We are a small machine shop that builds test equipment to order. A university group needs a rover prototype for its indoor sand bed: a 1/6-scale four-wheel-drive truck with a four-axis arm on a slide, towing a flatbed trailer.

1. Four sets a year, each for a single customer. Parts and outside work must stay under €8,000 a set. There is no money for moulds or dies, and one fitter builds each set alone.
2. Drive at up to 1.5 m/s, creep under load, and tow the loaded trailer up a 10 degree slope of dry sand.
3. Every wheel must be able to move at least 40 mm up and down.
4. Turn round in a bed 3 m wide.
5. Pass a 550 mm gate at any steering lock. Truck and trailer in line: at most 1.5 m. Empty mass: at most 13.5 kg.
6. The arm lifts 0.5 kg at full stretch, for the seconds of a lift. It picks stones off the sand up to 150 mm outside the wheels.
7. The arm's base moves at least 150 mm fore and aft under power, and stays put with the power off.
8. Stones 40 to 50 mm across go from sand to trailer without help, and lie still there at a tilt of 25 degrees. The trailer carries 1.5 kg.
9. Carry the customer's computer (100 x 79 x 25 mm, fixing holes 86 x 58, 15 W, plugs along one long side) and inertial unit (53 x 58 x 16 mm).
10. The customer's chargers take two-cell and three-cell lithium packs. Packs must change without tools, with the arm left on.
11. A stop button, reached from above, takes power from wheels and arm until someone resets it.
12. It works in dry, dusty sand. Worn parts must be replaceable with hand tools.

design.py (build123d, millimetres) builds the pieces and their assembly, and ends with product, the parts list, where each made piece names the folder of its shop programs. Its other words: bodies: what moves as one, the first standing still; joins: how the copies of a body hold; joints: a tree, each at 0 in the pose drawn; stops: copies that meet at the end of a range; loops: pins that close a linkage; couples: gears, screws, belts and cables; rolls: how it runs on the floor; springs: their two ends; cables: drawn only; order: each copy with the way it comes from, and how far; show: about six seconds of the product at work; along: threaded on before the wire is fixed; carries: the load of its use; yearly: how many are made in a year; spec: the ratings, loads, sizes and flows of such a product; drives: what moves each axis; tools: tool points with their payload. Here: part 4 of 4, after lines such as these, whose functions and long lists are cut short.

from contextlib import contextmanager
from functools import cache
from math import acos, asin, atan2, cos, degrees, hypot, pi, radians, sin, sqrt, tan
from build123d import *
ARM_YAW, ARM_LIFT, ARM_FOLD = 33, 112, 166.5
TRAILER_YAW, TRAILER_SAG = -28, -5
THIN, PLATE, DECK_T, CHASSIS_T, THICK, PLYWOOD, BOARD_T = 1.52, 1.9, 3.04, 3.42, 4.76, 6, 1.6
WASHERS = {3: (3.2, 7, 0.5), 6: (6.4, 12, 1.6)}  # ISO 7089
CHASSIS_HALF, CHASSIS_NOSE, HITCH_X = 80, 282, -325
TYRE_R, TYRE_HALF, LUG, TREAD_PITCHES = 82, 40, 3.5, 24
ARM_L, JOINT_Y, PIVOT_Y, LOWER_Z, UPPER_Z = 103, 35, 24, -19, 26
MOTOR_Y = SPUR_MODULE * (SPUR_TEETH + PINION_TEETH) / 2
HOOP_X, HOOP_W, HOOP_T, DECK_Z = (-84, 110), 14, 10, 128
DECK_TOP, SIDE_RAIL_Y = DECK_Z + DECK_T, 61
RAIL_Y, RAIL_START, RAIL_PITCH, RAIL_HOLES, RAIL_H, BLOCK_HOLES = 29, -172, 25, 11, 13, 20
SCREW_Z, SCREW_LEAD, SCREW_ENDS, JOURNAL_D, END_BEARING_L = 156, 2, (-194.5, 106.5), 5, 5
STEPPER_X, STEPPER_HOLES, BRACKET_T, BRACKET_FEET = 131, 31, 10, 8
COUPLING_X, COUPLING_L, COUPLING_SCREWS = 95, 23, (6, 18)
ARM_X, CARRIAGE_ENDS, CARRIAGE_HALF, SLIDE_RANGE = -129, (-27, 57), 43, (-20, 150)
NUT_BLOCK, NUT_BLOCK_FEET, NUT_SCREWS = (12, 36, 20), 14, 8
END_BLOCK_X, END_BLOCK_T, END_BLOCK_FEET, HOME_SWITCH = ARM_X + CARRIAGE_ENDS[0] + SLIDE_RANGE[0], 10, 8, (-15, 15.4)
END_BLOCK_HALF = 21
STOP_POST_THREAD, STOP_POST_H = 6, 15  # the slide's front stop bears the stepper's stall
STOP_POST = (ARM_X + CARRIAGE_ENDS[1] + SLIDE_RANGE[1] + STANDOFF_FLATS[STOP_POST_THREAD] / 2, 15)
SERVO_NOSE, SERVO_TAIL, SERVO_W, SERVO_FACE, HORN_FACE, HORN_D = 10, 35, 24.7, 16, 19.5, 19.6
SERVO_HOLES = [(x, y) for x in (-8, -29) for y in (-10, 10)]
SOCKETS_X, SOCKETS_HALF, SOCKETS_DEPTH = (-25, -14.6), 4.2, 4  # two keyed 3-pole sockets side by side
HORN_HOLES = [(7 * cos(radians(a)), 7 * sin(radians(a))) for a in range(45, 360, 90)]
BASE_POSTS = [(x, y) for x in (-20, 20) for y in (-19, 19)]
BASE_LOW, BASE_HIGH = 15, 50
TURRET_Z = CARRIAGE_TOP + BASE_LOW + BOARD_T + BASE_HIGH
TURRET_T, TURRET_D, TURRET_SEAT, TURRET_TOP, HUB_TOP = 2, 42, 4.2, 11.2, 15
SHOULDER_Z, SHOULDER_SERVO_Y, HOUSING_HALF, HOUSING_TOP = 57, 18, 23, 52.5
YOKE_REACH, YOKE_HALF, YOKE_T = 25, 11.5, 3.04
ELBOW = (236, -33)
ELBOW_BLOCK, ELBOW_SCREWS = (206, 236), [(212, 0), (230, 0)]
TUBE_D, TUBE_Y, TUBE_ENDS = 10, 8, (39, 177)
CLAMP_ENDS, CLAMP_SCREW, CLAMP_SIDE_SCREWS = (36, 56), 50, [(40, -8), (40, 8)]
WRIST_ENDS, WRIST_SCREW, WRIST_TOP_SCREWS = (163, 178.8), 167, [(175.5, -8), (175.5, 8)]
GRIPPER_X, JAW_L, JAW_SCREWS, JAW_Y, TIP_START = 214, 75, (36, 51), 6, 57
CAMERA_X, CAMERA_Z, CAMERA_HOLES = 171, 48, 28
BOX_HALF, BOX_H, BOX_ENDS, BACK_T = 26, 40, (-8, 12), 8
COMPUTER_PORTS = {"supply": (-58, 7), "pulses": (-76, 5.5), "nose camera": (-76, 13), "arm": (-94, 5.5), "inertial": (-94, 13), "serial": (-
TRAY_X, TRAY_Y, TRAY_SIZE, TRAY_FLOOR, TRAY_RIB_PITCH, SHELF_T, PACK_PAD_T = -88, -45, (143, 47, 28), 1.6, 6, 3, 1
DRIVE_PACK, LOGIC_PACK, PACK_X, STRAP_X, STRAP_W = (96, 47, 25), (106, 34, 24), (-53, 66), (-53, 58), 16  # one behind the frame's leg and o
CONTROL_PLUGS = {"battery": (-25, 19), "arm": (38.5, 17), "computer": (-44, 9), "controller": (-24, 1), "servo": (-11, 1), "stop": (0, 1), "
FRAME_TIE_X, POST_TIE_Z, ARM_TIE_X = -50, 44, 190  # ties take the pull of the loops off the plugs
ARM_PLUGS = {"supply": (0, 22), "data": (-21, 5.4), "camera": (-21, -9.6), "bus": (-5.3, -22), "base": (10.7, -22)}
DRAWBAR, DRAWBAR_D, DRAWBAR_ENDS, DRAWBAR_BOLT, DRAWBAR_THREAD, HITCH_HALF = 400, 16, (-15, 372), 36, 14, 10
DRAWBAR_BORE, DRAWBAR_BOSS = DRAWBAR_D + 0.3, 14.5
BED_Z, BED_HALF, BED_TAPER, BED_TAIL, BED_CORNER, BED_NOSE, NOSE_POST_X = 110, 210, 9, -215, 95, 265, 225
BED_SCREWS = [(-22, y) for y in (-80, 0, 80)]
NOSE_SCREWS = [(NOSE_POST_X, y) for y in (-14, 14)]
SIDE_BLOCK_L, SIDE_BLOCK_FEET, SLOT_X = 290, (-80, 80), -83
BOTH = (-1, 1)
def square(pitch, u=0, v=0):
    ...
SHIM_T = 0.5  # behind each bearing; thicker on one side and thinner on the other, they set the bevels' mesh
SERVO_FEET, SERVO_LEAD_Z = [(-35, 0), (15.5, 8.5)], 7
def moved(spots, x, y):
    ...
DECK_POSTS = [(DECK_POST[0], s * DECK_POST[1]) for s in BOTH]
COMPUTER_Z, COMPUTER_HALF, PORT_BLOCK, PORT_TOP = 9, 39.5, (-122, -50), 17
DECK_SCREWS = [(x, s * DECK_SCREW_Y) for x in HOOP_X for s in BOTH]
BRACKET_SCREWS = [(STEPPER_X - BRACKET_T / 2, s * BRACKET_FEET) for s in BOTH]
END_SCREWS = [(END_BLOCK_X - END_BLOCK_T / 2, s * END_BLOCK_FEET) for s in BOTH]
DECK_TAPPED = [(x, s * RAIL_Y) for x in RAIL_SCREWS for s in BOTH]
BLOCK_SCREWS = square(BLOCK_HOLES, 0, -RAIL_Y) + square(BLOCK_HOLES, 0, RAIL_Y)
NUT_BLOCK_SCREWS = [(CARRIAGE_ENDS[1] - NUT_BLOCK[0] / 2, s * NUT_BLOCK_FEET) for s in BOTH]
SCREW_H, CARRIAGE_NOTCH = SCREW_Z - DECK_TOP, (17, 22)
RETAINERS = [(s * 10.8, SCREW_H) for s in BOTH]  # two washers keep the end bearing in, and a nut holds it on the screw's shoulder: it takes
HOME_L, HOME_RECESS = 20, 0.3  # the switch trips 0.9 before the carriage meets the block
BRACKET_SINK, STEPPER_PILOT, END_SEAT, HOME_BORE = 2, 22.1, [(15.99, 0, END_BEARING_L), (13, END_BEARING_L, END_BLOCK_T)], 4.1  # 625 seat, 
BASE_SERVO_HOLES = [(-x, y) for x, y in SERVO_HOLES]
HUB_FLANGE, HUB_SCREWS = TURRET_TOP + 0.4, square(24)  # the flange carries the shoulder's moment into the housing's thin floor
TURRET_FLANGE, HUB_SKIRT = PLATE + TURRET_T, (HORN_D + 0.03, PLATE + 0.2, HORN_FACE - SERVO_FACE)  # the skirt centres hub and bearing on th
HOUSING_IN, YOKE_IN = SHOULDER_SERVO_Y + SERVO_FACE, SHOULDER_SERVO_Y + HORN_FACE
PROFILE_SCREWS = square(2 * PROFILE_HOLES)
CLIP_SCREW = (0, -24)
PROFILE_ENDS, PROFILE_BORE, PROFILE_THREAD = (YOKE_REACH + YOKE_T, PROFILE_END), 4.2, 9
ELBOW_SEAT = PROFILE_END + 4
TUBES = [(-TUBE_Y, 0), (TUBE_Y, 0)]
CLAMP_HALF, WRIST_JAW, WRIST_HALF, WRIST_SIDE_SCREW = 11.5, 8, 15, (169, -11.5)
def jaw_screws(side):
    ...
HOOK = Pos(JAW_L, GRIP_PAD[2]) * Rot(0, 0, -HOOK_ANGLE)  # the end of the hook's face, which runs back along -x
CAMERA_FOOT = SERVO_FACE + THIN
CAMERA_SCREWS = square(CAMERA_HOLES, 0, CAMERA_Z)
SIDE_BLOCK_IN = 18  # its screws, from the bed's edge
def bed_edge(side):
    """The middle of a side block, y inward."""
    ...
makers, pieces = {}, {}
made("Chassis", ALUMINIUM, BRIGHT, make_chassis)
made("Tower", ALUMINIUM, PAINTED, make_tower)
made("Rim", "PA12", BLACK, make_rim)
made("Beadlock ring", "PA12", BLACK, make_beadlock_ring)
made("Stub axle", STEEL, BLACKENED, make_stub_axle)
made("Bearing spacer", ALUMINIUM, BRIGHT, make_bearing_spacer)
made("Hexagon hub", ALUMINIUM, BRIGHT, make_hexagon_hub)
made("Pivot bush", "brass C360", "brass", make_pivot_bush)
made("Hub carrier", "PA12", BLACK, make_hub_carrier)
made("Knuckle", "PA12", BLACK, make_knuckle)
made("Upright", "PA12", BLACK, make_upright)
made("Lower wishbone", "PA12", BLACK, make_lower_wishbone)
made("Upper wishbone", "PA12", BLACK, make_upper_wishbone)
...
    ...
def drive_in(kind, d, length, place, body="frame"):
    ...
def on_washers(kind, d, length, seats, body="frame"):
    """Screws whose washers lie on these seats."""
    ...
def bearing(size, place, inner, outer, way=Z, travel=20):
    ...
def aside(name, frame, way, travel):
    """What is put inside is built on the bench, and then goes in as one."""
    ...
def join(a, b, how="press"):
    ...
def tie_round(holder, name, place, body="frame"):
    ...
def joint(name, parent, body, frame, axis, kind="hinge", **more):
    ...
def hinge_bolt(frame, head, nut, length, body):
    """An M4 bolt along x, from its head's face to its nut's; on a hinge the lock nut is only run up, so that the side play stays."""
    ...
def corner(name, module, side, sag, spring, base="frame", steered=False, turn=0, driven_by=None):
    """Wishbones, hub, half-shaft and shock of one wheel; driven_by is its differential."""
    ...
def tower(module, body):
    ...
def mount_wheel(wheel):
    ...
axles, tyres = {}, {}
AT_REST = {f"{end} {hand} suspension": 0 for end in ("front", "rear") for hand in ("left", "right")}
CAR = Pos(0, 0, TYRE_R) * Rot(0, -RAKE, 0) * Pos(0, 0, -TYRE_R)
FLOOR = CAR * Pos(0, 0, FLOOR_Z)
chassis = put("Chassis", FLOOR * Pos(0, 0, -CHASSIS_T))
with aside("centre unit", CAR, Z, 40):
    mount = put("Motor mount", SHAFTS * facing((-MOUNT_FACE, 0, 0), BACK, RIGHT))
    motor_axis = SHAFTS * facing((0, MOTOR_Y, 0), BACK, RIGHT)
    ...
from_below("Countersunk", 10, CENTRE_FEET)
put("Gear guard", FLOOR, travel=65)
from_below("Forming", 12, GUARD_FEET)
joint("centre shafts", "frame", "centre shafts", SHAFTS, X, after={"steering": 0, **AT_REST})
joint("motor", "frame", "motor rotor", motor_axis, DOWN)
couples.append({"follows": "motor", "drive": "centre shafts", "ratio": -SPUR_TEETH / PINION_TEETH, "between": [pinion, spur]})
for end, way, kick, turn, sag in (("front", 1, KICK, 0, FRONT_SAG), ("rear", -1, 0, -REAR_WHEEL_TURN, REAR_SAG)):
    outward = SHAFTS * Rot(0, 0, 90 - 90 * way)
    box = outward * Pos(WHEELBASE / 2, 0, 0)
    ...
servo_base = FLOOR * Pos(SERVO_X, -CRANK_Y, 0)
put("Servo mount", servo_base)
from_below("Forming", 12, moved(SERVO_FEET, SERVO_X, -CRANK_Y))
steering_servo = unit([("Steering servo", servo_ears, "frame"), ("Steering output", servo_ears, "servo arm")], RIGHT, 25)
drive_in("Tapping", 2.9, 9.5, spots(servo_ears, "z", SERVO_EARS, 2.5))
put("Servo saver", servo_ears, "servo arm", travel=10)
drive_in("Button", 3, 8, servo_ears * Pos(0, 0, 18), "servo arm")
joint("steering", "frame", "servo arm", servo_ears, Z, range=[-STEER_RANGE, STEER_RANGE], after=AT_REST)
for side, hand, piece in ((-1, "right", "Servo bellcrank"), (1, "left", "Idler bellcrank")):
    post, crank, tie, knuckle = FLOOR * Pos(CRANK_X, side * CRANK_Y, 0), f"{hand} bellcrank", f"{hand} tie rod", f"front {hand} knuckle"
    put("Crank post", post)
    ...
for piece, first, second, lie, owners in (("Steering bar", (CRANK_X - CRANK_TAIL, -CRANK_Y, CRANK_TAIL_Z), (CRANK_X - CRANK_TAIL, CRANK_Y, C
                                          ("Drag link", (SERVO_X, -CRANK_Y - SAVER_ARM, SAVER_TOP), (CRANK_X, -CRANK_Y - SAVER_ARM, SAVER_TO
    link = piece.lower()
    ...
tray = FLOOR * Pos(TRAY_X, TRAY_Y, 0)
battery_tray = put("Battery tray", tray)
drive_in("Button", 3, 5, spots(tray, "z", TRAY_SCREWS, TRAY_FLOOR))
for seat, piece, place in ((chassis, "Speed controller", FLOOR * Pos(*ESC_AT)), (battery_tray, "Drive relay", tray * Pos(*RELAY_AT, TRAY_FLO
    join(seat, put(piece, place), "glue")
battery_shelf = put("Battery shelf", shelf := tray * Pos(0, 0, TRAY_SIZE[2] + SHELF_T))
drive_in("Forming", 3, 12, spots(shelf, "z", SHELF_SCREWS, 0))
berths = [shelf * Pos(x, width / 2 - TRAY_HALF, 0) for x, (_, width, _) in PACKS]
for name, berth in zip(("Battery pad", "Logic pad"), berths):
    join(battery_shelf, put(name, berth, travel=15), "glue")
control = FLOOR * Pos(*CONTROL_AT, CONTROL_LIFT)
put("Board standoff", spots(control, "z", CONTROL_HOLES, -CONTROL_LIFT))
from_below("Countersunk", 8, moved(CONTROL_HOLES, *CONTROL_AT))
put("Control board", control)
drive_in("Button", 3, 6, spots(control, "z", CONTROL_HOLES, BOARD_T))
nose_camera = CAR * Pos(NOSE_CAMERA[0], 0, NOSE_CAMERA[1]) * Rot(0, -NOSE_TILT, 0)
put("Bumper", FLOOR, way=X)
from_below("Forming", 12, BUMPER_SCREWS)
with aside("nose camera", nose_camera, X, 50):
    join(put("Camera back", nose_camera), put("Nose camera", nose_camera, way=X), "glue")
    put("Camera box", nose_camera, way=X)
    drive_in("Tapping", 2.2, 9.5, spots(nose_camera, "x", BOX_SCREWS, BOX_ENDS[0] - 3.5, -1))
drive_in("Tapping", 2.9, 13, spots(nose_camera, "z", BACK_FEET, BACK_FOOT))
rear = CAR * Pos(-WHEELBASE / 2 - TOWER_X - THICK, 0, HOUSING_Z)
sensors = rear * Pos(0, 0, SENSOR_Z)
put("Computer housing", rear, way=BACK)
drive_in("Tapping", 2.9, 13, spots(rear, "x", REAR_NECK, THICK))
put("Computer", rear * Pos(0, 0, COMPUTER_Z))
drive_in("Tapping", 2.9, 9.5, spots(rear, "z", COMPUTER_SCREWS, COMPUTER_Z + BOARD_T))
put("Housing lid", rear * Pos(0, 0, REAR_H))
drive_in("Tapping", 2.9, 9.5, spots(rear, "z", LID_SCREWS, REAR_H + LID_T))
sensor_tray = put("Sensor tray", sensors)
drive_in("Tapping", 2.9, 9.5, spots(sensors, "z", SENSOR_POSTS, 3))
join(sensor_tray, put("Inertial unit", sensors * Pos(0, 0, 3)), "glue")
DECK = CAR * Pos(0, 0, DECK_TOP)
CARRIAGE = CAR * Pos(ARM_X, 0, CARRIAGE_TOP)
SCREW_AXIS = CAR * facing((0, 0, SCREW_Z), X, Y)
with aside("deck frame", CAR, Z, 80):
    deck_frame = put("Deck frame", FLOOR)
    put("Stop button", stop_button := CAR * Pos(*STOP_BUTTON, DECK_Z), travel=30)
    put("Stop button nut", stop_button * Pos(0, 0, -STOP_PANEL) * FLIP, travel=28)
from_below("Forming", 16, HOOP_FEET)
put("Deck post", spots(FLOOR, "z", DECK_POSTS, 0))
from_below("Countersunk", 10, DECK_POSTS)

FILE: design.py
with aside("slide", CAR, Z, 70):
    put("Deck", DECK * Pos(0, 0, -DECK_T))
    for side in BOTH:
        unit([("Rail", DECK * Pos(0, side * RAIL_Y, 0), "frame"), ("Rail block", DECK * Pos(ARM_X, side * RAIL_Y, 0), "carriage")])
    drive_in("Cap", 3, 8, spots(DECK, "z", [s for s in DECK_TAPPED if abs(s[0] - ARM_X) > 26], 3.5))
    drive_in("Cap", 3, 8, spots(DECK, "z", [s for s in DECK_TAPPED if abs(s[0] - ARM_X) < 26], 3.5))
    benches[-1][-1]["aside"] = {f"Rail block-{k}": heading(DECK, (60, 0, 0)) for k in (1, 2)}  # the blocks are run clear of the last holes
    stop_post = put("Stop post", DECK * Pos(*STOP_POST, 0))
    drive_in("Button", STOP_POST_THREAD, 10, DECK * Pos(*STOP_POST, -DECK_T) * FLIP)
    with aside("carriage", CAR, Z, 20):
        carriage = put("Carriage", CARRIAGE * Pos(0, 0, -THICK), "carriage")
        put("Base standoff", spots(CARRIAGE, "z", BASE_POSTS, 0), "carriage")
        drive_in("Countersunk", 3, 10, spots(CARRIAGE, "z", BASE_POSTS, -THICK, -1), "carriage")
        put("Nut block", CARRIAGE, "carriage")
        drive_in("Forming", 3, 16, spots(CARRIAGE, "z", NUT_BLOCK_SCREWS, -THICK, -1), "carriage")
    on_washers("Button", 3, 8, spots(CARRIAGE, "z", BLOCK_SCREWS, 0), "carriage")  # the washers keep the tips off the floors of the blocks' short threads
    flange = SCREW_AXIS * Pos(0, 0, ARM_X + CARRIAGE_ENDS[1])
    lead_screw, screw_nut = unit([("Lead screw", SCREW_AXIS, "lead screw"), ("Screw nut", flange, "carriage")], travel=130)
    drive_in("Tapping", 2.9, 13, spots(flange, "z", [(s * NUT_SCREWS, 0) for s in BOTH], 3.5), "carriage")
    with aside("stepper", CAR, X, 50):
        put("Stepper bracket", DECK * facing((STEPPER_X - BRACKET_T, 0, 0), X, Y))
        stepper_face = SCREW_AXIS * Pos(0, 0, STEPPER_X)
        stepper = unit([("Stepper caps", stepper_face, "frame"), ("Stepper stator", stepper_face, "frame"), ("Stepper rotor", stepper_face, "lead screw")], travel=30)
        drive_in("Cap", 3, 12, spots(stepper_face, "z", square(STEPPER_HOLES), BRACKET_SINK - BRACKET_T, -1))
        put("Coupling", coupling := SCREW_AXIS * Pos(0, 0, COUPLING_X), "lead screw", DOWN, 15)
    drive_in("Button", 3, 8, spots(DECK, "z", BRACKET_SCREWS, -DECK_T, -1))
    with aside("end block", CAR, BACK, 20):
        end_face = DECK * facing((END_BLOCK_X - END_BLOCK_T, 0, 0), X, Y)
        end_block = put("End block", end_face)
        end_rings = bearing("625", end_face * Pos(0, SCREW_H, 0), "lead screw", "frame", DOWN)
        join(end_block, end_rings[1])
        on_washers("Button", 3, 6, spots(end_face, "z", RETAINERS, 0, -1))
        put("Home switch", end_face * Pos(*HOME_SWITCH, END_BLOCK_T - HOME_RECESS - HOME_L), way=DOWN, travel=15)
        drive_in("Set", 3, 4, end_face * facing((-END_BLOCK_HALF, HOME_SWITCH[1], END_BLOCK_T / 2), BACK))
    put("Screw shim", screw_shim := end_face * Pos(0, SCREW_H, 0) * FLIP, "lead screw", travel=10)
    put("Lock nut M5", screw_shim * Pos(0, 0, SHIM_T), "lead screw", travel=10)
    drive_in("Button", 3, 8, spots(DECK, "z", END_SCREWS, -DECK_T, -1))
    for z, length, flat in zip(COUPLING_SCREWS, (4, 5), (3.5, 2)):  # last, so that no thrust is left on the stepper
        drive_in("Set", 3, length, coupling * facing((0, flat + length, z), Y), "lead screw")
drive_in("Tapping", 2.9, 9.5, spots(DECK, "z", DECK_SCREWS, 0))
drive_in("Button", 3, 10, spots(DECK, "z", DECK_POSTS, 0))
joint("slide", "frame", "carriage", CARRIAGE, X, "slide", range=list(SLIDE_RANGE))
joint("lead screw", "frame", "lead screw", SCREW_AXIS, Z)
couples.append({"follows": "lead screw", "drive": "slide", "ratio": -360 / SCREW_LEAD, "between": [lead_screw, screw_nut], "unit": True})
stops.extend({"joint": "slide", "at": at, "between": [carriage, part]} for at, part in zip(SLIDE_RANGE, (end_block, stop_post)))

# Arm
BASE = CAR * Pos(ARM_X, 0, TURRET_Z)
TURRET = BASE * Rot(0, 0, ARM_YAW)
UPPER = TURRET * Pos(0, 0, SHOULDER_Z) * Rot(0, -ARM_LIFT, 0)
FORE = UPPER * Pos(ELBOW[0], 0, ELBOW[1]) * Rot(0, ARM_FOLD, 0)
GRIP = FORE * Pos(GRIPPER_X, 0, 0)


def side_plate(frame, side, inside, t):
    """A plate drawn in x and z, on one side of a link."""
    return frame * facing((0, side * inside + t * (side > 0), 0), RIGHT, X)


put("Arm board", CARRIAGE * Pos(0, 0, BASE_LOW), "carriage")
base_posts = put("Base post", spots(CARRIAGE, "z", BASE_POSTS, BASE_LOW + BOARD_T), "carriage")
with aside("base servo", CAR, Z, 40):
    put("Servo plate", BASE, "carriage")
    base_servo = unit([("Idler servo", base_case := BASE * Pos(0, 0, -SERVO_FACE) * Rot(0, 0, 180), "carriage"), ("Idler servo horn", TURRET * Pos(0, 0, -SERVO_FACE), "turret")], DOWN, 10)
    drive_in("Pan", 2, 5, spots(BASE, "z", BASE_SERVO_HOLES, PLATE), "carriage")
with aside("turret", CAR, Z, 10):
    turret_plate = put("Turret plate", BASE, "carriage")
    turret_rings = bearing("6805", BASE * Pos(0, 0, TURRET_SEAT), "turret", "carriage")
    join(turret_plate, turret_rings[1])
    join(put("Turret hub", TURRET, "turret", travel=15), turret_rings[0])
drive_in("Button", 3, 10, spots(BASE, "z", BASE_POSTS, TURRET_FLANGE), "carriage")
put("Shoulder housing", TURRET * Pos(0, 0, HUB_TOP), "turret", travel=10)
drive_in("Button", 3, 16, spots(TURRET, "z", HORN_HOLES, HUB_TOP + THIN), "turret")
on_washers("Button", 3, 5, spots(TURRET, "z", HUB_SCREWS, HUB_TOP + THIN), "turret")
shoulder_servos, shoulder_cases = [], [TURRET * facing((0, side * SHOULDER_SERVO_Y, SHOULDER_Z), (0, side, 0), Z) for side in BOTH]
for side, case in zip(BOTH, shoulder_cases):
    shoulder_servos += unit([("Bus servo", case, "turret"), ("Bus servo horn", UPPER * facing((0, side * SHOULDER_SERVO_Y, 0), (0, side, 0), X), "upper arm")], X)
    drive_in("Pan", 2, 5, spots(case, "z", SERVO_HOLES, SERVO_FACE + THIN), "turret")
with aside("upper arm", UPPER, X, 30):
    upper_arm = put("Upper arm", UPPER, "upper arm")
    put("Shoulder yoke", yoke := UPPER * facing((PROFILE_ENDS[0], 0, 0), BACK, Z), "upper arm", travel=10)
    drive_in("Button", 3, 10, spots(yoke, "z", PROFILE_SCREWS, YOKE_T), "upper arm")
    put("Cable clip", yoke * Pos(*CLIP_SCREW, 0) * FLIP, "upper arm", travel=10)
    drive_in("Tapping", 2.9, 9.5, yoke * Pos(*CLIP_SCREW, YOKE_T), "upper arm")
    put("Elbow block", UPPER, "upper arm", X, 20)
    drive_in("Cap", 3, 12, spots(UPPER, "x", PROFILE_SCREWS, ELBOW_SEAT), "upper arm")
for side in BOTH:
    drive_in("Button", 3, 6, spots(UPPER, "y", HORN_HOLES, side * (YOKE_IN + YOKE_T), side), "upper arm")
    put("Elbow plate", side_plate(UPPER, side, HORN_FACE, PLATE), "upper arm", (0, 0, -side), 10)
    drive_in("Tapping", 2.9, 9.5, spots(UPPER, "y", ELBOW_SCREWS, side * (HORN_FACE + PLATE), side), "upper arm")
with aside("forearm", UPPER, DOWN, 40):
    elbow_servo = unit([("Idler servo", elbow_case := FORE * facing((0, 0, 0), Y, BACK), "forearm"), ("Idler servo horn", UPPER * facing((ELBOW[0], 0, ELBOW[1]), Y, X), "upper arm")])
    for side in BOTH:
        put("Forearm plate", side_plate(FORE, side, SERVO_FACE, THIN), "forearm", (0, 0, -side), 10)
        drive_in("Pan", 2, 5, spots(FORE, "y", BASE_SERVO_HOLES, side * (SERVO_FACE + THIN), side), "forearm")
    clamp = put("Forearm clamp", FORE, "forearm", X, 20)
    for side in BOTH:
        drive_in("Tapping", 2.2, 6.5, spots(FORE, "y", CLAMP_SIDE_SCREWS, side * (SERVO_FACE + THIN), side), "forearm")
    tubes = put("Forearm tube", spots(FORE, "x", TUBES, TUBE_ENDS[0]), "forearm", travel=25)
    wrist = put("Wrist block", FORE, "forearm", X, 20)
    drive_in("Tapping", 2.2, 6.5, spots(FORE, "y", [WRIST_SIDE_SCREW], -WRIST_HALF, -1), "forearm")
    for x, holder in ((CLAMP_SCREW, clamp), (WRIST_SCREW, wrist)):
        drive_in("Cap", 3, 20, FORE * Pos(x, 0, WRIST_JAW), "forearm")
        put("Lock nut M3", FORE * Pos(x, 0, -WRIST_JAW) * FLIP * Rot(0, 0, 30), "forearm", travel=12)
        for tube in tubes:
            join(holder, tube, "clamp")
    gripper_servo = unit([("Idler servo", GRIP, "forearm"), ("Idler servo horn", GRIP, "jaw")], X)
    for side in BOTH:
        put("Fixed jaw plate", GRIP * Pos(0, 0, side * SERVO_FACE - THIN * (side < 0)), "forearm", (0, 0, side), 10)
        drive_in("Pan", 2, 5, spots(GRIP, "z", SERVO_HOLES, side * (SERVO_FACE + THIN), side), "forearm")
        put("Moving jaw plate", GRIP * Pos(0, 0, side * HORN_FACE - PLATE * (side < 0)), "jaw", (0, 0, side), 10)
        drive_in("Button", 3, 5, spots(GRIP, "z", HORN_HOLES, side * (HORN_FACE + PLATE), side), "jaw")
    for piece, place, body, face in (("Fixed finger", GRIP, "forearm", SERVO_FACE + THIN), ("Moving finger", GRIP * FLIP, "jaw", HORN_FACE + PLATE)):
        finger = put(piece, place, body, Y, 20)
        for side in BOTH:
            drive_in("Tapping", 2.2, 6.5, spots(place, "z", jaw_screws(1), side * face, side), body)
        with aside(piece.lower() + " tip", place, X, 20):
            tip = put("Finger tip", place, body)
            join(tip, put("Finger pad", place * HOOK * Rot(90, 0, 0), body, travel=5), "glue")
        join(finger, tip, "glue")
    drive_in("Tapping", 2.2, 6.5, spots(FORE, "z", WRIST_TOP_SCREWS, -CAMERA_FOOT, -1), "forearm")
    put("Camera bracket", FORE, "forearm", travel=10)
    drive_in("Tapping", 2.2, 9.5, spots(FORE, "z", WRIST_TOP_SCREWS, CAMERA_FOOT + 3), "forearm")
    put("Wrist camera", FORE, "forearm", X, 10)
    drive_in("Tapping", 2.2, 6.5, spots(FORE, "x", CAMERA_SCREWS, CAMERA_X + BOARD_T), "forearm")
for side in BOTH:
    drive_in("Button", 3, 5, spots(UPPER, "y", moved(HORN_HOLES, *ELBOW), side * (HORN_FACE + PLATE), side), "upper arm")
tie_round(deck_frame, "Frame tie", CAR * facing((FRAME_TIE_X, SIDE_RAIL_Y, DECK_Z - HOOP_T / 2), X, Y))
tie_round(upper_arm, "Arm tie", UPPER * facing((ARM_TIE_X, 0, 0), X, RIGHT), "upper arm")
for post, at, turn in zip(base_posts, BASE_POSTS, (-135, 135)):
    tie_round(post, "Post tie", CARRIAGE * Pos(*at, POST_TIE_Z) * Rot(0, 0, turn), "carriage")
joint("base", "carriage", "turret", BASE, Z, range=[-180 - ARM_YAW, 180 - ARM_YAW])
joint("shoulder", "turret", "upper arm", UPPER, Y, range=[ARM_LIFT - 180, ARM_LIFT])
joint("elbow", "upper arm", "forearm", FORE, Y, range=[-10 - ARM_FOLD, 175 - ARM_FOLD])
joint("gripper", "forearm", "jaw", GRIP, DOWN, range=[0, 135])
for wheel in list(axles):
    mount_wheel(wheel)

# The packs go in last, and come out for charging: sideways from under the deck, then up
for piece, name, berth, strap_x in zip(("Drive battery", "Logic battery"), ("Battery", "Logic"), berths, STRAP_X):
    order.append({"put": [pack := copy(piece, berth * Pos(0, 0, PACK_PAD_T), "frame")], "path": [heading(CAR, (0, -55, 0)), heading(CAR, (0, 0, 110))]})
    join(tie_round(battery_shelf, name + " strap", shelf * Pos(strap_x, 0, 0)), pack, "tie")

# Trailer: it tips forward until its wheels stand on the ground
hitch = FLOOR * Pos(HITCH_X, 0, HITCH_HALF)
drop = ARM_L * sin(radians(TRAILER_SAG))
TRAILER_TIP = degrees(asin((TYRE_R - hitch.position.Z) / hypot(DRAWBAR, drop)) - atan2(drop, DRAWBAR))
TRAILER = Pos(hitch.position) * Rot(0, 0, TRAILER_YAW) * Rot(0, TRAILER_TIP, 0) * Pos(-DRAWBAR, 0, 0)
BED = TRAILER * Pos(0, 0, BED_Z + PLYWOOD)
with aside("trailer", TRAILER, BACK, 40):
    put("Trailer bulkhead", TRAILER, "trailer")
    tower(TRAILER, "trailer")
    for side, hand in ((1, "left"), (-1, "right")):
        corner(f"trailer {hand}", TRAILER, side, TRAILER_SAG, "Trailer spring", "trailer")
        mount_wheel(f"trailer {hand} wheel")
    put("Drawbar", TRAILER, "trailer", X, 65)
    hinge_bolt(TRAILER * Pos(DRAWBAR_BOLT, 0, 0) * Rot(0, -90, 0), DRAWBAR_BOSS, -DRAWBAR_BOSS, 35, "trailer")
    put("Nose post", TRAILER, "trailer", X, 165)
    hinge_bolt(TRAILER * Pos(NOSE_POST_X, 0, 0) * Rot(0, 0, 90), DRAWBAR_BOSS, -DRAWBAR_BOSS, 35, "trailer")
    with aside("hitch", TRAILER, X, 20):
        unit([("Hitch eye", TRAILER * Pos(DRAWBAR, 0, 0) * Rot(0, 0, 180), "trailer"), ("Hitch ball", hitch, "frame")])
        put("Thin nut M8", TRAILER * facing((DRAWBAR_ENDS[1], 0, 0), X), "trailer", DOWN, 20)
    with aside("bed", BED, Z, 20):
        put("Trailer bed", BED * Pos(0, 0, -PLYWOOD), "trailer")
        for side, piece in ((-1, "Right side block"), (1, "Left side block")):
            put(piece, edge := BED * bed_edge(side), "trailer", travel=10)
            drive_in("Tapping", 2.9, 13, spots(edge, "z", [(x, SIDE_BLOCK_IN) for x in SIDE_BLOCK_FEET], -PLYWOOD, -1), "trailer")
    drive_in("Tapping", 2.9, 16, spots(BED, "z", BED_SCREWS + NOSE_SCREWS, 0), "trailer")
on_washers("Cap", 6, 35, [FLOOR * Pos(HITCH_X, 0, -CHASSIS_T) * FLIP])
put("Washer M6", hitch * Pos(0, 0, HITCH_HALF), travel=15)
put("Lock nut M6", hitch * Pos(0, 0, HITCH_HALF + WASHERS[6][2]), travel=15)
joint("hitch", "frame", "trailer", Pos(hitch.position), Z, "ball", range={"tilt": [-15, 15], "lean": [-15, 15], "turn": [-60 - TRAILER_YAW, 60 - TRAILER_YAW]},
      lifted=True)

def copies(name):
    maker, sizes = makers[name]
    piece = maker(*sizes)
    return [piece.moved(place) for place in places[name]]


if __name__ == "__main__":
    assembly = Compound(children=[
        *copies("Chassis"),  # Chassis
        *copies("Tower"),  # Tower
        *copies("Rim"),  # Rim
        *copies("Beadlock ring"),  # Beadlock ring
        *copies("Stub axle"),  # Stub axle
        *copies("Bearing spacer"),  # Bearing spacer
        *copies("Hexagon hub"),  # Hexagon hub
        *copies("Pivot bush"),  # Pivot bush
        *copies("Hub carrier"),  # Hub carrier
        *copies("Knuckle"),  # Knuckle
        *copies("Upright"),  # Upright
        *copies("Lower wishbone"),  # Lower wishbone
        *copies("Upper wishbone"),  # Upper wishbone
        *copies("Shock cap"),  # Shock cap
        *copies("Shock body"),  # Shock body
        *copies("Shock collar"),  # Shock collar
        *copies("Shock gland"),  # Shock gland
        *copies("Shock rod"),  # Shock rod
        *copies("Shock piston"),  # Shock piston
        *copies("Spring seat"),  # Spring seat
        *copies("Front spring"),  # Front spring
        *copies("Rear spring"),  # Rear spring
        *copies("Trailer spring"),  # Trailer spring
        *copies("Differential case"),  # Differential case
        *copies("Differential lid"),  # Differential lid
        *copies("Gasket"),  # Gasket
        *copies("Spur gear"),  # Spur gear
        *copies("Motor pinion"),  # Motor pinion
        *copies("Output cup"),  # Output cup
        *copies("Input cup"),  # Input cup
        *copies("Barrel"),  # Barrel
        *copies("Half-shaft"),  # Half-shaft
        *copies("Centre shaft"),  # Centre shaft
        *copies("Front gear case"),  # Front gear case
        *copies("Front gear cover"),  # Front gear cover
        *copies("Rear gear case"),  # Rear gear case
        *copies("Rear gear cover"),  # Rear gear cover
        *copies("Brace"),  # Brace
        *copies("Motor mount"),  # Motor mount
        *copies("Bearing block"),  # Bearing block
        *copies("Gear guard"),  # Gear guard
        *copies("Servo bellcrank"),  # Servo bellcrank
        *copies("Idler bellcrank"),  # Idler bellcrank
        *copies("Crank post"),  # Crank post
        *copies("Drag link"),  # Drag link
        *copies("Steering bar"),  # Steering bar
        *copies("Servo mount"),  # Servo mount
        *copies("Battery tray"),  # Battery tray
        *copies("Battery shelf"),  # Battery shelf
        *copies("Control board"),  # Control board
        *copies("Bumper"),  # Bumper
        *copies("Camera box"),  # Camera box
        *copies("Camera back"),  # Camera back
        *copies("Computer housing"),  # Computer housing
        *copies("Housing lid"),  # Housing lid
        *copies("Sensor tray"),  # Sensor tray
        *copies("Deck frame"),  # Deck frame
        *copies("Deck post"),  # Deck post
        *copies("Deck"),  # Deck
        *copies("Carriage"),  # Carriage
        *copies("Nut block"),  # Nut block
        *copies("Coupling"),  # Coupling
        *copies("Stepper bracket"),  # Stepper bracket
        *copies("End block"),  # End block
        *copies("Arm board"),  # Arm board
        *copies("Servo plate"),  # Servo plate
        *copies("Turret plate"),  # Turret plate
        *copies("Turret hub"),  # Turret hub
        *copies("Shoulder housing"),  # Shoulder housing
        *copies("Shoulder yoke"),  # Shoulder yoke
        *copies("Cable clip"),  # Cable clip
        *copies("Upper arm"),  # Upper arm
        *copies("Elbow block"),  # Elbow block
        *copies("Elbow plate"),  # Elbow plate
        *copies("Forearm plate"),  # Forearm plate
        *copies("Forearm clamp"),  # Forearm clamp
        *copies("Wrist block"),  # Wrist block
        *copies("Fixed jaw plate"),  # Fixed jaw plate
        *copies("Moving jaw plate"),  # Moving jaw plate
        *copies("Fixed finger"),  # Fixed finger
        *copies("Moving finger"),  # Moving finger
        *copies("Finger tip"),  # Finger tip
        *copies("Finger pad"),  # Finger pad
        *copies("Camera bracket"),  # Camera bracket
        *copies("Trailer bulkhead"),  # Trailer bulkhead
        *copies("Drawbar"),  # Drawbar
        *copies("Nose post"),  # Nose post
        *copies("Trailer bed"),  # Trailer bed
        *copies("Right side block"),  # Right side block
        *copies("Left side block"),  # Left side block
        *copies("Tyre"),  # Tyre
        *copies("Tyre foam"),  # Tyre foam
        *copies("Wheel nut"),  # Wheel nut
        *copies("Ball link"),  # Ball link
        *copies("Link ball"),  # Link ball
        *copies("Hitch eye"),  # Hitch eye
        *copies("Hitch ball"),  # Hitch ball
        *copies("Tie rod"),  # Tie rod
        *copies("Shock spacer"),  # Shock spacer
        *copies("Shock bladder"),  # Shock bladder
        *copies("Rod seal"),  # Rod seal
        *copies("Output seal"),  # Output seal
        *copies("Bump stop"),  # Bump stop
        *copies("Shock oil"),  # Shock oil
        *copies("Differential oil"),  # Differential oil
        *copies("Joint pin"),  # Joint pin
        *copies("Drive pin"),  # Drive pin
        *copies("Cup cushion"),  # Cup cushion
        *copies("Gearbox dowel"),  # Gearbox dowel
        *copies("Insert M4"),  # Insert M4
        *copies("Crank washer"),  # Crank washer
        *copies("Pinion shim"),  # Pinion shim
        *copies("Screw shim"),  # Screw shim
        *copies("Hub pin"),  # Hub pin
        *copies("Spider pin"),  # Spider pin
        *copies("Mesh shim"),  # Mesh shim
        *copies("Ring gear"),  # Ring gear
        *copies("Bevel pinion"),  # Bevel pinion
        *copies("Side gear"),  # Side gear
        *copies("Spider gear"),  # Spider gear
        *copies("Drive motor"),  # Drive motor
        *copies("Drive rotor"),  # Drive rotor
        *copies("Steering servo"),  # Steering servo
        *copies("Steering output"),  # Steering output
        *copies("Servo saver"),  # Servo saver
        *copies("Drive battery"),  # Drive battery
        *copies("Logic battery"),  # Logic battery
        *copies("Battery strap"),  # Battery strap
        *copies("Battery pad"),  # Battery pad
        *copies("Logic strap"),  # Logic strap
        *copies("Logic pad"),  # Logic pad
        *copies("Post tie"),  # Post tie
        *copies("Frame tie"),  # Frame tie
        *copies("Arm tie"),  # Arm tie
        *copies("Speed controller"),  # Speed controller
        *copies("Drive relay"),  # Drive relay
        *copies("Drive fuse"),  # Drive fuse
        *copies("Stop button"),  # Stop button
        *copies("Stop button nut"),  # Stop button nut
        *copies("Nose camera"),  # Nose camera
        *copies("Wrist camera"),  # Wrist camera
        *copies("Computer"),  # Computer
        *copies("Inertial unit"),  # Inertial unit
        *copies("Rail"),  # Rail
        *copies("Rail block"),  # Rail block
        *copies("Lead screw"),  # Lead screw
        *copies("Screw nut"),  # Screw nut
        *copies("Stepper caps"),  # Stepper caps
        *copies("Stepper stator"),  # Stepper stator
        *copies("Stepper rotor"),  # Stepper rotor
        *copies("Home switch"),  # Home switch
        *copies("Bus servo"),  # Bus servo
        *copies("Bus servo horn"),  # Bus servo horn
        *copies("Idler servo"),  # Idler servo
        *copies("Idler servo horn"),  # Idler servo horn
        *copies("Forearm tube"),  # Forearm tube
        *copies("Board standoff"),  # Board standoff
        *copies("Stop post"),  # Stop post
        *copies("Base standoff"),  # Base standoff
        *copies("Base post"),  # Base post
        *copies("Bearing 625 inner ring"),  # Bearing 625 inner ring
        *copies("Bearing 625 outer ring"),  # Bearing 625 outer ring
        *copies("Bearing 688 inner ring"),  # Bearing 688 inner ring
        *copies("Bearing 688 outer ring"),  # Bearing 688 outer ring
        *copies("Bearing 6801 inner ring"),  # Bearing 6801 inner ring
        *copies("Bearing 6801 outer ring"),  # Bearing 6801 outer ring
        *copies("Bearing 6805 inner ring"),  # Bearing 6805 inner ring
        *copies("Bearing 6805 outer ring"),  # Bearing 6805 outer ring
        *copies("Lock nut M3"),  # Lock nut M3
        *copies("Lock nut M4"),  # Lock nut M4
        *copies("Lock nut M5"),  # Lock nut M5
        *copies("Lock nut M6"),  # Lock nut M6
        *copies("Thin nut M4"),  # Thin nut M4
        *copies("Thin nut M8"),  # Thin nut M8
        *copies("Washer M3"),  # Washer M3
        *copies("Washer M6"),  # Washer M6
        *copies("Cap screw M3x10"),  # Cap screw M3x10
        *copies("Set screw M3x4"),  # Set screw M3x4
        *copies("Button screw M3x6"),  # Button screw M3x6
        *copies("Button screw M3x10"),  # Button screw M3x10
        *copies("Countersunk screw M3x10"),  # Countersunk screw M3x10
        *copies("Forming screw 3x12"),  # Forming screw 3x12
        *copies("Set screw M4x5"),  # Set screw M4x5
        *copies("Tapping screw 2.9x16"),  # Tapping screw 2.9x16
        *copies("Tapping screw 2.9x13"),  # Tapping screw 2.9x13
        *copies("Cap screw M4x60"),  # Cap screw M4x60
        *copies("Cap screw M4x45"),  # Cap screw M4x45
        *copies("Button screw M4x12"),  # Button screw M4x12
        *copies("Cap screw M4x50"),  # Cap screw M4x50
        *copies("Cap screw M4x30"),  # Cap screw M4x30
        *copies("Cap screw M3x22"),  # Cap screw M3x22
        *copies("Cap screw M3x25"),  # Cap screw M3x25
        *copies("Tapping screw 2.9x9.5"),  # Tapping screw 2.9x9.5
        *copies("Button screw M3x8"),  # Button screw M3x8
        *copies("Button screw M4x8"),  # Button screw M4x8
        *copies("Cap screw M3x20"),  # Cap screw M3x20
        *copies("Button screw M3x5"),  # Button screw M3x5
        *copies("Countersunk screw M3x8"),  # Countersunk screw M3x8
        *copies("Tapping screw 2.2x9.5"),  # Tapping screw 2.2x9.5
        *copies("Forming screw 3x16"),  # Forming screw 3x16
        *copies("Cap screw M3x8"),  # Cap screw M3x8
        *copies("Button screw M6x10"),  # Button screw M6x10
        *copies("Cap screw M3x12"),  # Cap screw M3x12
        *copies("Set screw M3x5"),  # Set screw M3x5
        *copies("Pan screw M2x5"),  # Pan screw M2x5
        *copies("Button screw M3x16"),  # Button screw M3x16
        *copies("Tapping screw 2.2x6.5"),  # Tapping screw 2.2x6.5
        *copies("Cap screw M4x35"),  # Cap screw M4x35
        *copies("Cap screw M6x35"),  # Cap screw M6x35
    ])

# Supply rails and drivers
#   7.4 V, 60 A: drive battery, 70 A fuse, traction relay, speed controller; three leads to the drive motor, and its Hall lead back
#   6 V, 5 A: the speed controller's regulator, over the control board to the steering servo (2.5 A); that lead also carries throttle and tacho pulses
#   11.1 V, 20 A: logic battery to the control board (XT60), where two fuses part it
#     3 A fuse: the computer (1.4 A), the pulse controller and the home switch
#     15 A fuse and the 16 A stop relay: the traction relay's coil (0.14 A; a resistor limits its capacitor's inrush), the stepper driver (set to 0.375 A a phase, a quarter of the motor's rating) and the arm board (12.5 A at stall, XT30)
#   On the arm board, fuses of 6.3 A for both shoulder servos, 6.3 A for elbow and gripper, and 3.15 A for the base servo
#     The arm's loom has five cores of 0.5 mm2, a pair for each 6.3 A fuse and the bus; every servo has a spliced branch, so no socket carries more than its own 2.7 A
#   The stop button opens the stop relay's coil, which holds itself: the drives stay off until the reset button on the control board is pressed
#     The pulse controller senses that rail, stops its pulses and brakes the wheels; a capacitor keeps the traction relay in for half a second to do so
#   5 V from the computer's USB ports: both cameras, the inertial unit and the pulse controller
#   The arm's data lead parts at the computer: the wrist camera's four cores go to a USB port, the arm controller's four to the serial header
#   The bus servos carry their own drivers and encoders; no axis has a brake
cables = []
RED_LEAD, BLACK_LEAD, PALE_LEAD = "red rubber", "black rubber", "light grey rubber"


def cable(d, finish, *runs):
    """Each run is a body, a frame, and points of the cable's way in that frame."""
    # The points of a free loop go with the nearer body; between its ties each loop is longer than its joint's whole range asks
    stations = [(body, Vector(point(frame, *at))) for body, frame, *way in runs for at in way]
    legs = [(b - a).normalized() for (_, a), (_, b) in zip(stations, stations[1:])]
    ways = [(a + b).normalized() for a, b in zip(legs[:1] + legs, legs + legs[-1:])]
    cables.append({"d": d, "finish": finish, "through": [[body, list(at), list(way)] for (body, at), way in zip(stations, ways)]})


def on_car(*way):
    return "frame", CAR, *way


def control_plug(name, rise=16):
    return "frame", control, (*CONTROL_PLUGS[name], BOARD_T), (*CONTROL_PLUGS[name], rise)


def arm_plug(name, rise=12):
    return "carriage", CARRIAGE * Pos(0, 0, BASE_LOW), (*ARM_PLUGS[name], BOARD_T), (*ARM_PLUGS[name], rise)


def reverse(run):
    return *run[:2], *run[:1:-1]


def up_the_post(x, y):
    return "carriage", CARRIAGE, (x, y, POST_TIE_Z - 3), (x, y, POST_TIE_Z + 3)


def along_the_frame(z):
    return on_car((FRAME_TIE_X + 4, SIDE_RAIL_Y + 7, z), (FRAME_TIE_X - 4, SIDE_RAIL_Y + 7, z))


def on_carriage(*way):
    return "carriage", CARRIAGE, *way


def in_tray(*way):
    return "frame", tray, *way


def computer_port(name, out):
    x, z = COMPUTER_PORTS[name]
    return "frame", rear * Pos(0, COMPUTER_HALF, COMPUTER_Z), (x + 14, out + 6, z + 22), (x + 2, out + 4, z + 5), (x, out - 8, z), (x, 0, z)


def bus_socket(body, case, face):
    """Into a servo's socket, on the face that looks along face times z."""
    return body, case, *((sum(SOCKETS_X) / 2, -SOCKETS_HALF / 2, face * z) for z in (SERVO_FACE + 1, SERVO_FACE - SOCKETS_DEPTH))


SHOULDER_SPLICE, ELBOW_SPLICE, DATA_SPLICE = ("turret", TURRET, (-32, -4, 44)), ("forearm", FORE, (26, -24, -5)), on_car((-298, 68, 186))
cable(4, RED_LEAD, on_car((-183, -58, 115), (-181, -55, 121), (-166, -42, 122), (-140, -26, 121), (-117, -14, 110), (-100, -13, 90), (-91, -18, 72)), in_tray((-6, 14, 9), (-16, 8, 8.6)))
cable(4, RED_LEAD, in_tray((-16, -9, 8.6), (-4, -9, 11), (9, -9, 14.6)))
cable(4, RED_LEAD, in_tray((9, 9, 14.6), (1, 13, 16), (-5, 24, 17)), on_car((-97, -6, 73), (-103, 12, 71), (-113, 22, 70), (-118, 27, 70)))
cable(4, BLACK_LEAD, on_car((-183, -44, 115), (-180, -40, 121), (-166, -27, 123), (-148, -6, 123), (-139, 22, 118), (-135, 46, 103), (-136, 54, 88)))
for dy in (-8, 0, 8):
    cable(3.5, BLACK_LEAD, on_car((-114, 42 + dy, 88), (-110, 39 + dy, 98), (-101, MOTOR_Y + dy, 101), (-93, MOTOR_Y + dy, 101)))
cable(2, BLACK_LEAD, on_car((-104, 44, 74), (-99, 42, 74), (-93, 40, 74)))  # Hall lead
cable(3, BLACK_LEAD, control_plug("controller"), on_car((34, 44, 98), (0, 42, 112), (-40, 48, 116), (-100, 50, 114), (-140, 42, 102), (-148, 38, 88)))
cable(3, BLACK_LEAD, control_plug("servo"), on_car((66, 36, 96), (84, 20, 90), (104, 10, 74), (118, -4, 68), (122, -20, 66), (116, -31, 65)), ("frame", servo_base, (14, 0, SERVO_LEAD_Z)))
cable(4, RED_LEAD, control_plug("battery", 20), on_car((43, 52, 104), (43, 26, 119), (44, 0, 123), (47, -28, 116), (44, -48, 105), (31, -52, 102)))
cable(3, RED_LEAD, control_plug("stop"), on_car((73, 54, 94), (80, 66, 89), (86, 78, 88)), ("frame", stop_button, (0, 0, -28)))
cable(3, BLACK_LEAD, control_plug("relay"), on_car((70, 36, 102), (40, 22, 120), (10, 8, 124.5), (-16, -8, 124.5), (-44, -14, 114), (-70, -13, 94), (-84, -18, 82)), in_tray((2, 14, 23), (5, 4, 23), (12, 0, 23)))
cable(3, BLACK_LEAD, control_plug("stepper"), on_car((116, 34, 98), (134, 40, 110), (150, 38, 135), (163, 34, 152), (166, 21, SCREW_Z)))
cable(3, BLACK_LEAD, control_plug("home"), on_car((106, 34, 104), (70, 26, 121), (40, 24, 122), (-60, 24, 122), (-84, 22, 114), (-120, 22, 122), (-190, 24, 122), (-205, 5, 132), (-207, -11, 144), (-196.3, -15, 146.4)))
cable(3, RED_LEAD, control_plug("computer"), on_car((20, 46, 104), (0, 38, 120), (-60, 36, 122), (-84, 36, 114), (-130, 28, 120), (-150, -10, 123), (-190, -32, 121), (-203, -34, 140), (-218, -22, 166), (-238, -12, 180), (-252, 6, 190), (-266, 38, 192)),
      computer_port("supply", 20))
cable(3, PALE_LEAD, ("frame", control, (*CONTROL_PLUGS["usb"], 6)), on_car((20, 29, 80), (8, 24, 104), (-14, 22, 122), (-60, 14, 123), (-84, 13, 114), (-120, 13, 122), (-188, 32, 116), (-206, 28, 140), (-220, 16, 166), (-238, 10, 178), (-254, 22, 188), (-274, 52, 188)),
      computer_port("pulses", 24))
cable(3, BLACK_LEAD, ("frame", nose_camera, (BOX_ENDS[0] + 3, 0, 21), (-6, 0, 16.5), (-12, 0, 16), (-24, 0, 16)),
      on_car((262, 0, 150), (240, 0, 176), (210, 8, 168), (185, 28, 135), (150, 26, 120), (110, 14, 113), (60, 14, 123), (-14, 14, 124), (-60, -14, 123), (-84, -13, 114), (-130, -14, 120), (-186, -26, 122), (-210, -22, 138), (-224, -8, 166), (-238, -3, 178), (-254, 14, 191), (-274, 48, 193)),
      computer_port("nose camera", 24))
cable(3, PALE_LEAD, ("frame", sensors, (-54, -20, 11), (-42, -22, 10)), on_car((-268, -18, 202), (-261, 4, 196), (-268, 36, 196), (-294, 62, 194)), computer_port("inertial", 24))
cable(4, RED_LEAD, control_plug("arm"), on_car((98, 62, 100), (76, 68, 108), (50, 74, 117), (20, 74, 121), (-20, 70, 121)), along_the_frame(121), on_car((-68, 76, 121), (-88, 92, 124), (-112, 100, 130), (-136, 88, 146)),
      on_carriage((-20, 66, 14), (-24, 48, 44), (-22, 33, 55)), reverse(up_the_post(-22, 23.8)), on_carriage((-12, 25, 36)), reverse(arm_plug("supply")))
cable(4, BLACK_LEAD, arm_plug("data"), on_carriage((-26, 14, 34)), up_the_post(-24.8, 21), on_carriage((-30, 28, 57), (-34, 44, 48), (-30, 62, 16)), on_car((-110, 86, 146), (-56, 98, 138), (-30, 88, 131), (-33, 72, 127)), along_the_frame(125),
      on_car((-70, 68, 129), (-84, 68, 131), (-130, 66, 134), (-195, 42, 146), (-220, 12, 174), (-238, 3, 184), (-254, 20, 193), (-274, 52, 192)), DATA_SPLICE, computer_port("arm", 26))
cable(3, BLACK_LEAD, DATA_SPLICE, computer_port("serial", 32))

cable(3, BLACK_LEAD, ("forearm", FORE, (CAMERA_X, 0, CAMERA_Z - 10), (159, 0, 37), (140, 0, 26), (102, 0, 22), (47, 0, 21), (11, 4, 18)),
      ("upper arm", UPPER, (249, 8, -41), (248, 8, -20), (243, 6, 4), (233, 4, 17), (210, 0, 22), (187, 0, 37), (153, 0, 45), (98, 0, 42), (40, 0, 36)),
      ("turret", TURRET, (-38, -6, 62)), ("carriage", TURRET, (-64, -10, 50), (-80, -10, 32), (-81, -10, 6)),
      on_carriage((-72, -40, 44), (-72, -26, 26), (-56, -20, 24), (-45, -21, 44), (-34, -22, 55)), reverse(up_the_post(-24.8, -21)), on_carriage((-26, -15, 34)), reverse(arm_plug("camera")))
cable(2, PALE_LEAD, arm_plug("base", 10), on_carriage((13, -14, 28), (18, -4, 28)), bus_socket("carriage", base_case, -1))
cable(4, BLACK_LEAD, arm_plug("bus"), on_carriage((-15, -25, 35)), up_the_post(-22, -23.8), on_carriage((-27, -30, 54), (-36, -36, 42), (-42, -37, 22), (-54, -36, 14), (-64, -40, 26), (-62, -47, 54)),
      ("carriage", TURRET, (-72, -10, 17), (-59, -10, 36)), SHOULDER_SPLICE)
for side, case in zip(BOTH, shoulder_cases):  # flat branches, close against the housing
    cable(1.3, BLACK_LEAD, SHOULDER_SPLICE, ("turret", TURRET, (-29, side * 20, 41), (-26, side * 35, 38), (-16, side * 39, 37), (-5, side * 39.5, 37)), bus_socket("turret", case, 1))
cable(3, BLACK_LEAD, SHOULDER_SPLICE, ("turret", TURRET, (-15, 0, 39), (5, 0, 39), (14, 0, 37), (19, 8, 29), (20, 19, 32), (20, 18, 45), (20, 5, 60)),
      ("upper arm", UPPER, (22, 0, -19), (36, 0, -22), (65, 0, -24), (103, 4, -14), (120, 15, -9), (140, 16, 4), (156, 13, 14), (168, 3, 17), (177, -10, 13), (185, -12, 4), (ARM_TIE_X, -11.6, 2), (199, -14, -2), (200, -19, -12), (190, -19, -16), (181, -20, -23), (187, -22, -31), (200, -24, -34)),
      ELBOW_SPLICE)
cable(2, BLACK_LEAD, ELBOW_SPLICE, ("forearm", FORE, (21, -22, -1)), bus_socket("forearm", elbow_case, -1))
cable(2, BLACK_LEAD, ELBOW_SPLICE, ("forearm", FORE, (38, -22, -7), (50, -18, -11), (68, -2, -9), (90, 0, -2), (138, 0, -2), (152, 0, -10), (163, 0, -14.2), (172, 0, -14.8), (180, 0, -17.7), (189, 0, -19)), bus_socket("forearm", GRIP, -1))

product = {
    "name": "Sand-bed test rover with sliding arm and trailer",
    "yearly": 4,
    "pieces": pieces,
    "bodies": bodies,
    "joins": joins,
    "joints": joints,
    "loops": loops,
    "couples": couples,
    "springs": springs,
    "stops": stops,
    "cables": cables,
    "order": order,
    "drives": [  # the bus servos' torques are those at the battery's 11.1 V
        {"joint": "centre shafts", "by": drive_motor, "rated": 1.25, "peak": 1.85, "speed": 12900},  # at 40 and 60 A; 75 N of pull at peak; the governor holds it to 1.5 m/s
        {"joint": "steering", "by": steering_servo, "rated": 0.8, "peak": 2.45, "speed": 350},
        {"joint": "slide", "by": [stepper[0], stepper[2]], "rated": 100, "peak": 120, "speed": 20},  # at a quarter of the stepper's current
        {"joint": "base", "by": base_servo, "rated": 0.9, "peak": 2.7, "speed": 240},
        {"joint": "shoulder", "by": shoulder_servos[:2], "rated": 1.8, "peak": 5.4, "speed": 240},
        {"joint": "elbow", "by": elbow_servo, "rated": 0.9, "peak": 2.7, "speed": 240},
        {"joint": "gripper", "by": gripper_servo, "rated": 0.9, "peak": 2.7, "speed": 240},
    ],
    "tools": [{"on": "Finger tip-1", "at": point(GRIP, JAW_L - 9, 0, 0), "payload_kg": 0.5}],  # for the seconds of a lift; at full reach the servos hold 0.14 kg for good
    "rolls": {"along": X, "wheels": [[wheel, tyres[wheel]] for wheel in ("rear left wheel", "rear right wheel")], "driven_by": "rear right wheel"},
    "show": [
        {"move": {"centre shafts": 600, "steering": 0, "hitch.turn": 18, "trailer left wheel": 170, "trailer right wheel": 170, **AT_REST}, "seconds": 1.6},
        {"move": {"steering": 15, "slide": 140, "base": -123, "shoulder": 70, "elbow": -50, "gripper": 45, **AT_REST, "front right suspension": 1.5}, "seconds": 1.5},
        {"move": {"shoulder": 98, "elbow": -72}, "seconds": 0.5},
        {"move": {"gripper": 10}, "seconds": 0.4},
        {"move": {"slide": 0, "base": -212, "shoulder": 30, "elbow": -70}, "seconds": 1.4},
        {"move": {"shoulder": 62, "elbow": -72}, "seconds": 0.5},
        {"move": {"gripper": 45}, "seconds": 0.4},
    ],
    "carries": [{"on": ["Trailer bed-1"], "newtons": 15}],  # three of the arm's loads
    "spec": {
        "grams": 11500,
        "volts": 11.1,  # of the logic battery; the wheels run on 7.4
        "loads": [{"joint": "shoulder", "newton_metres": 5.4}, {"joint": "elbow", "newton_metres": 2.7}, {"joint": "gripper", "newton_metres": 2.7}],  # the servos at stall
    },
}
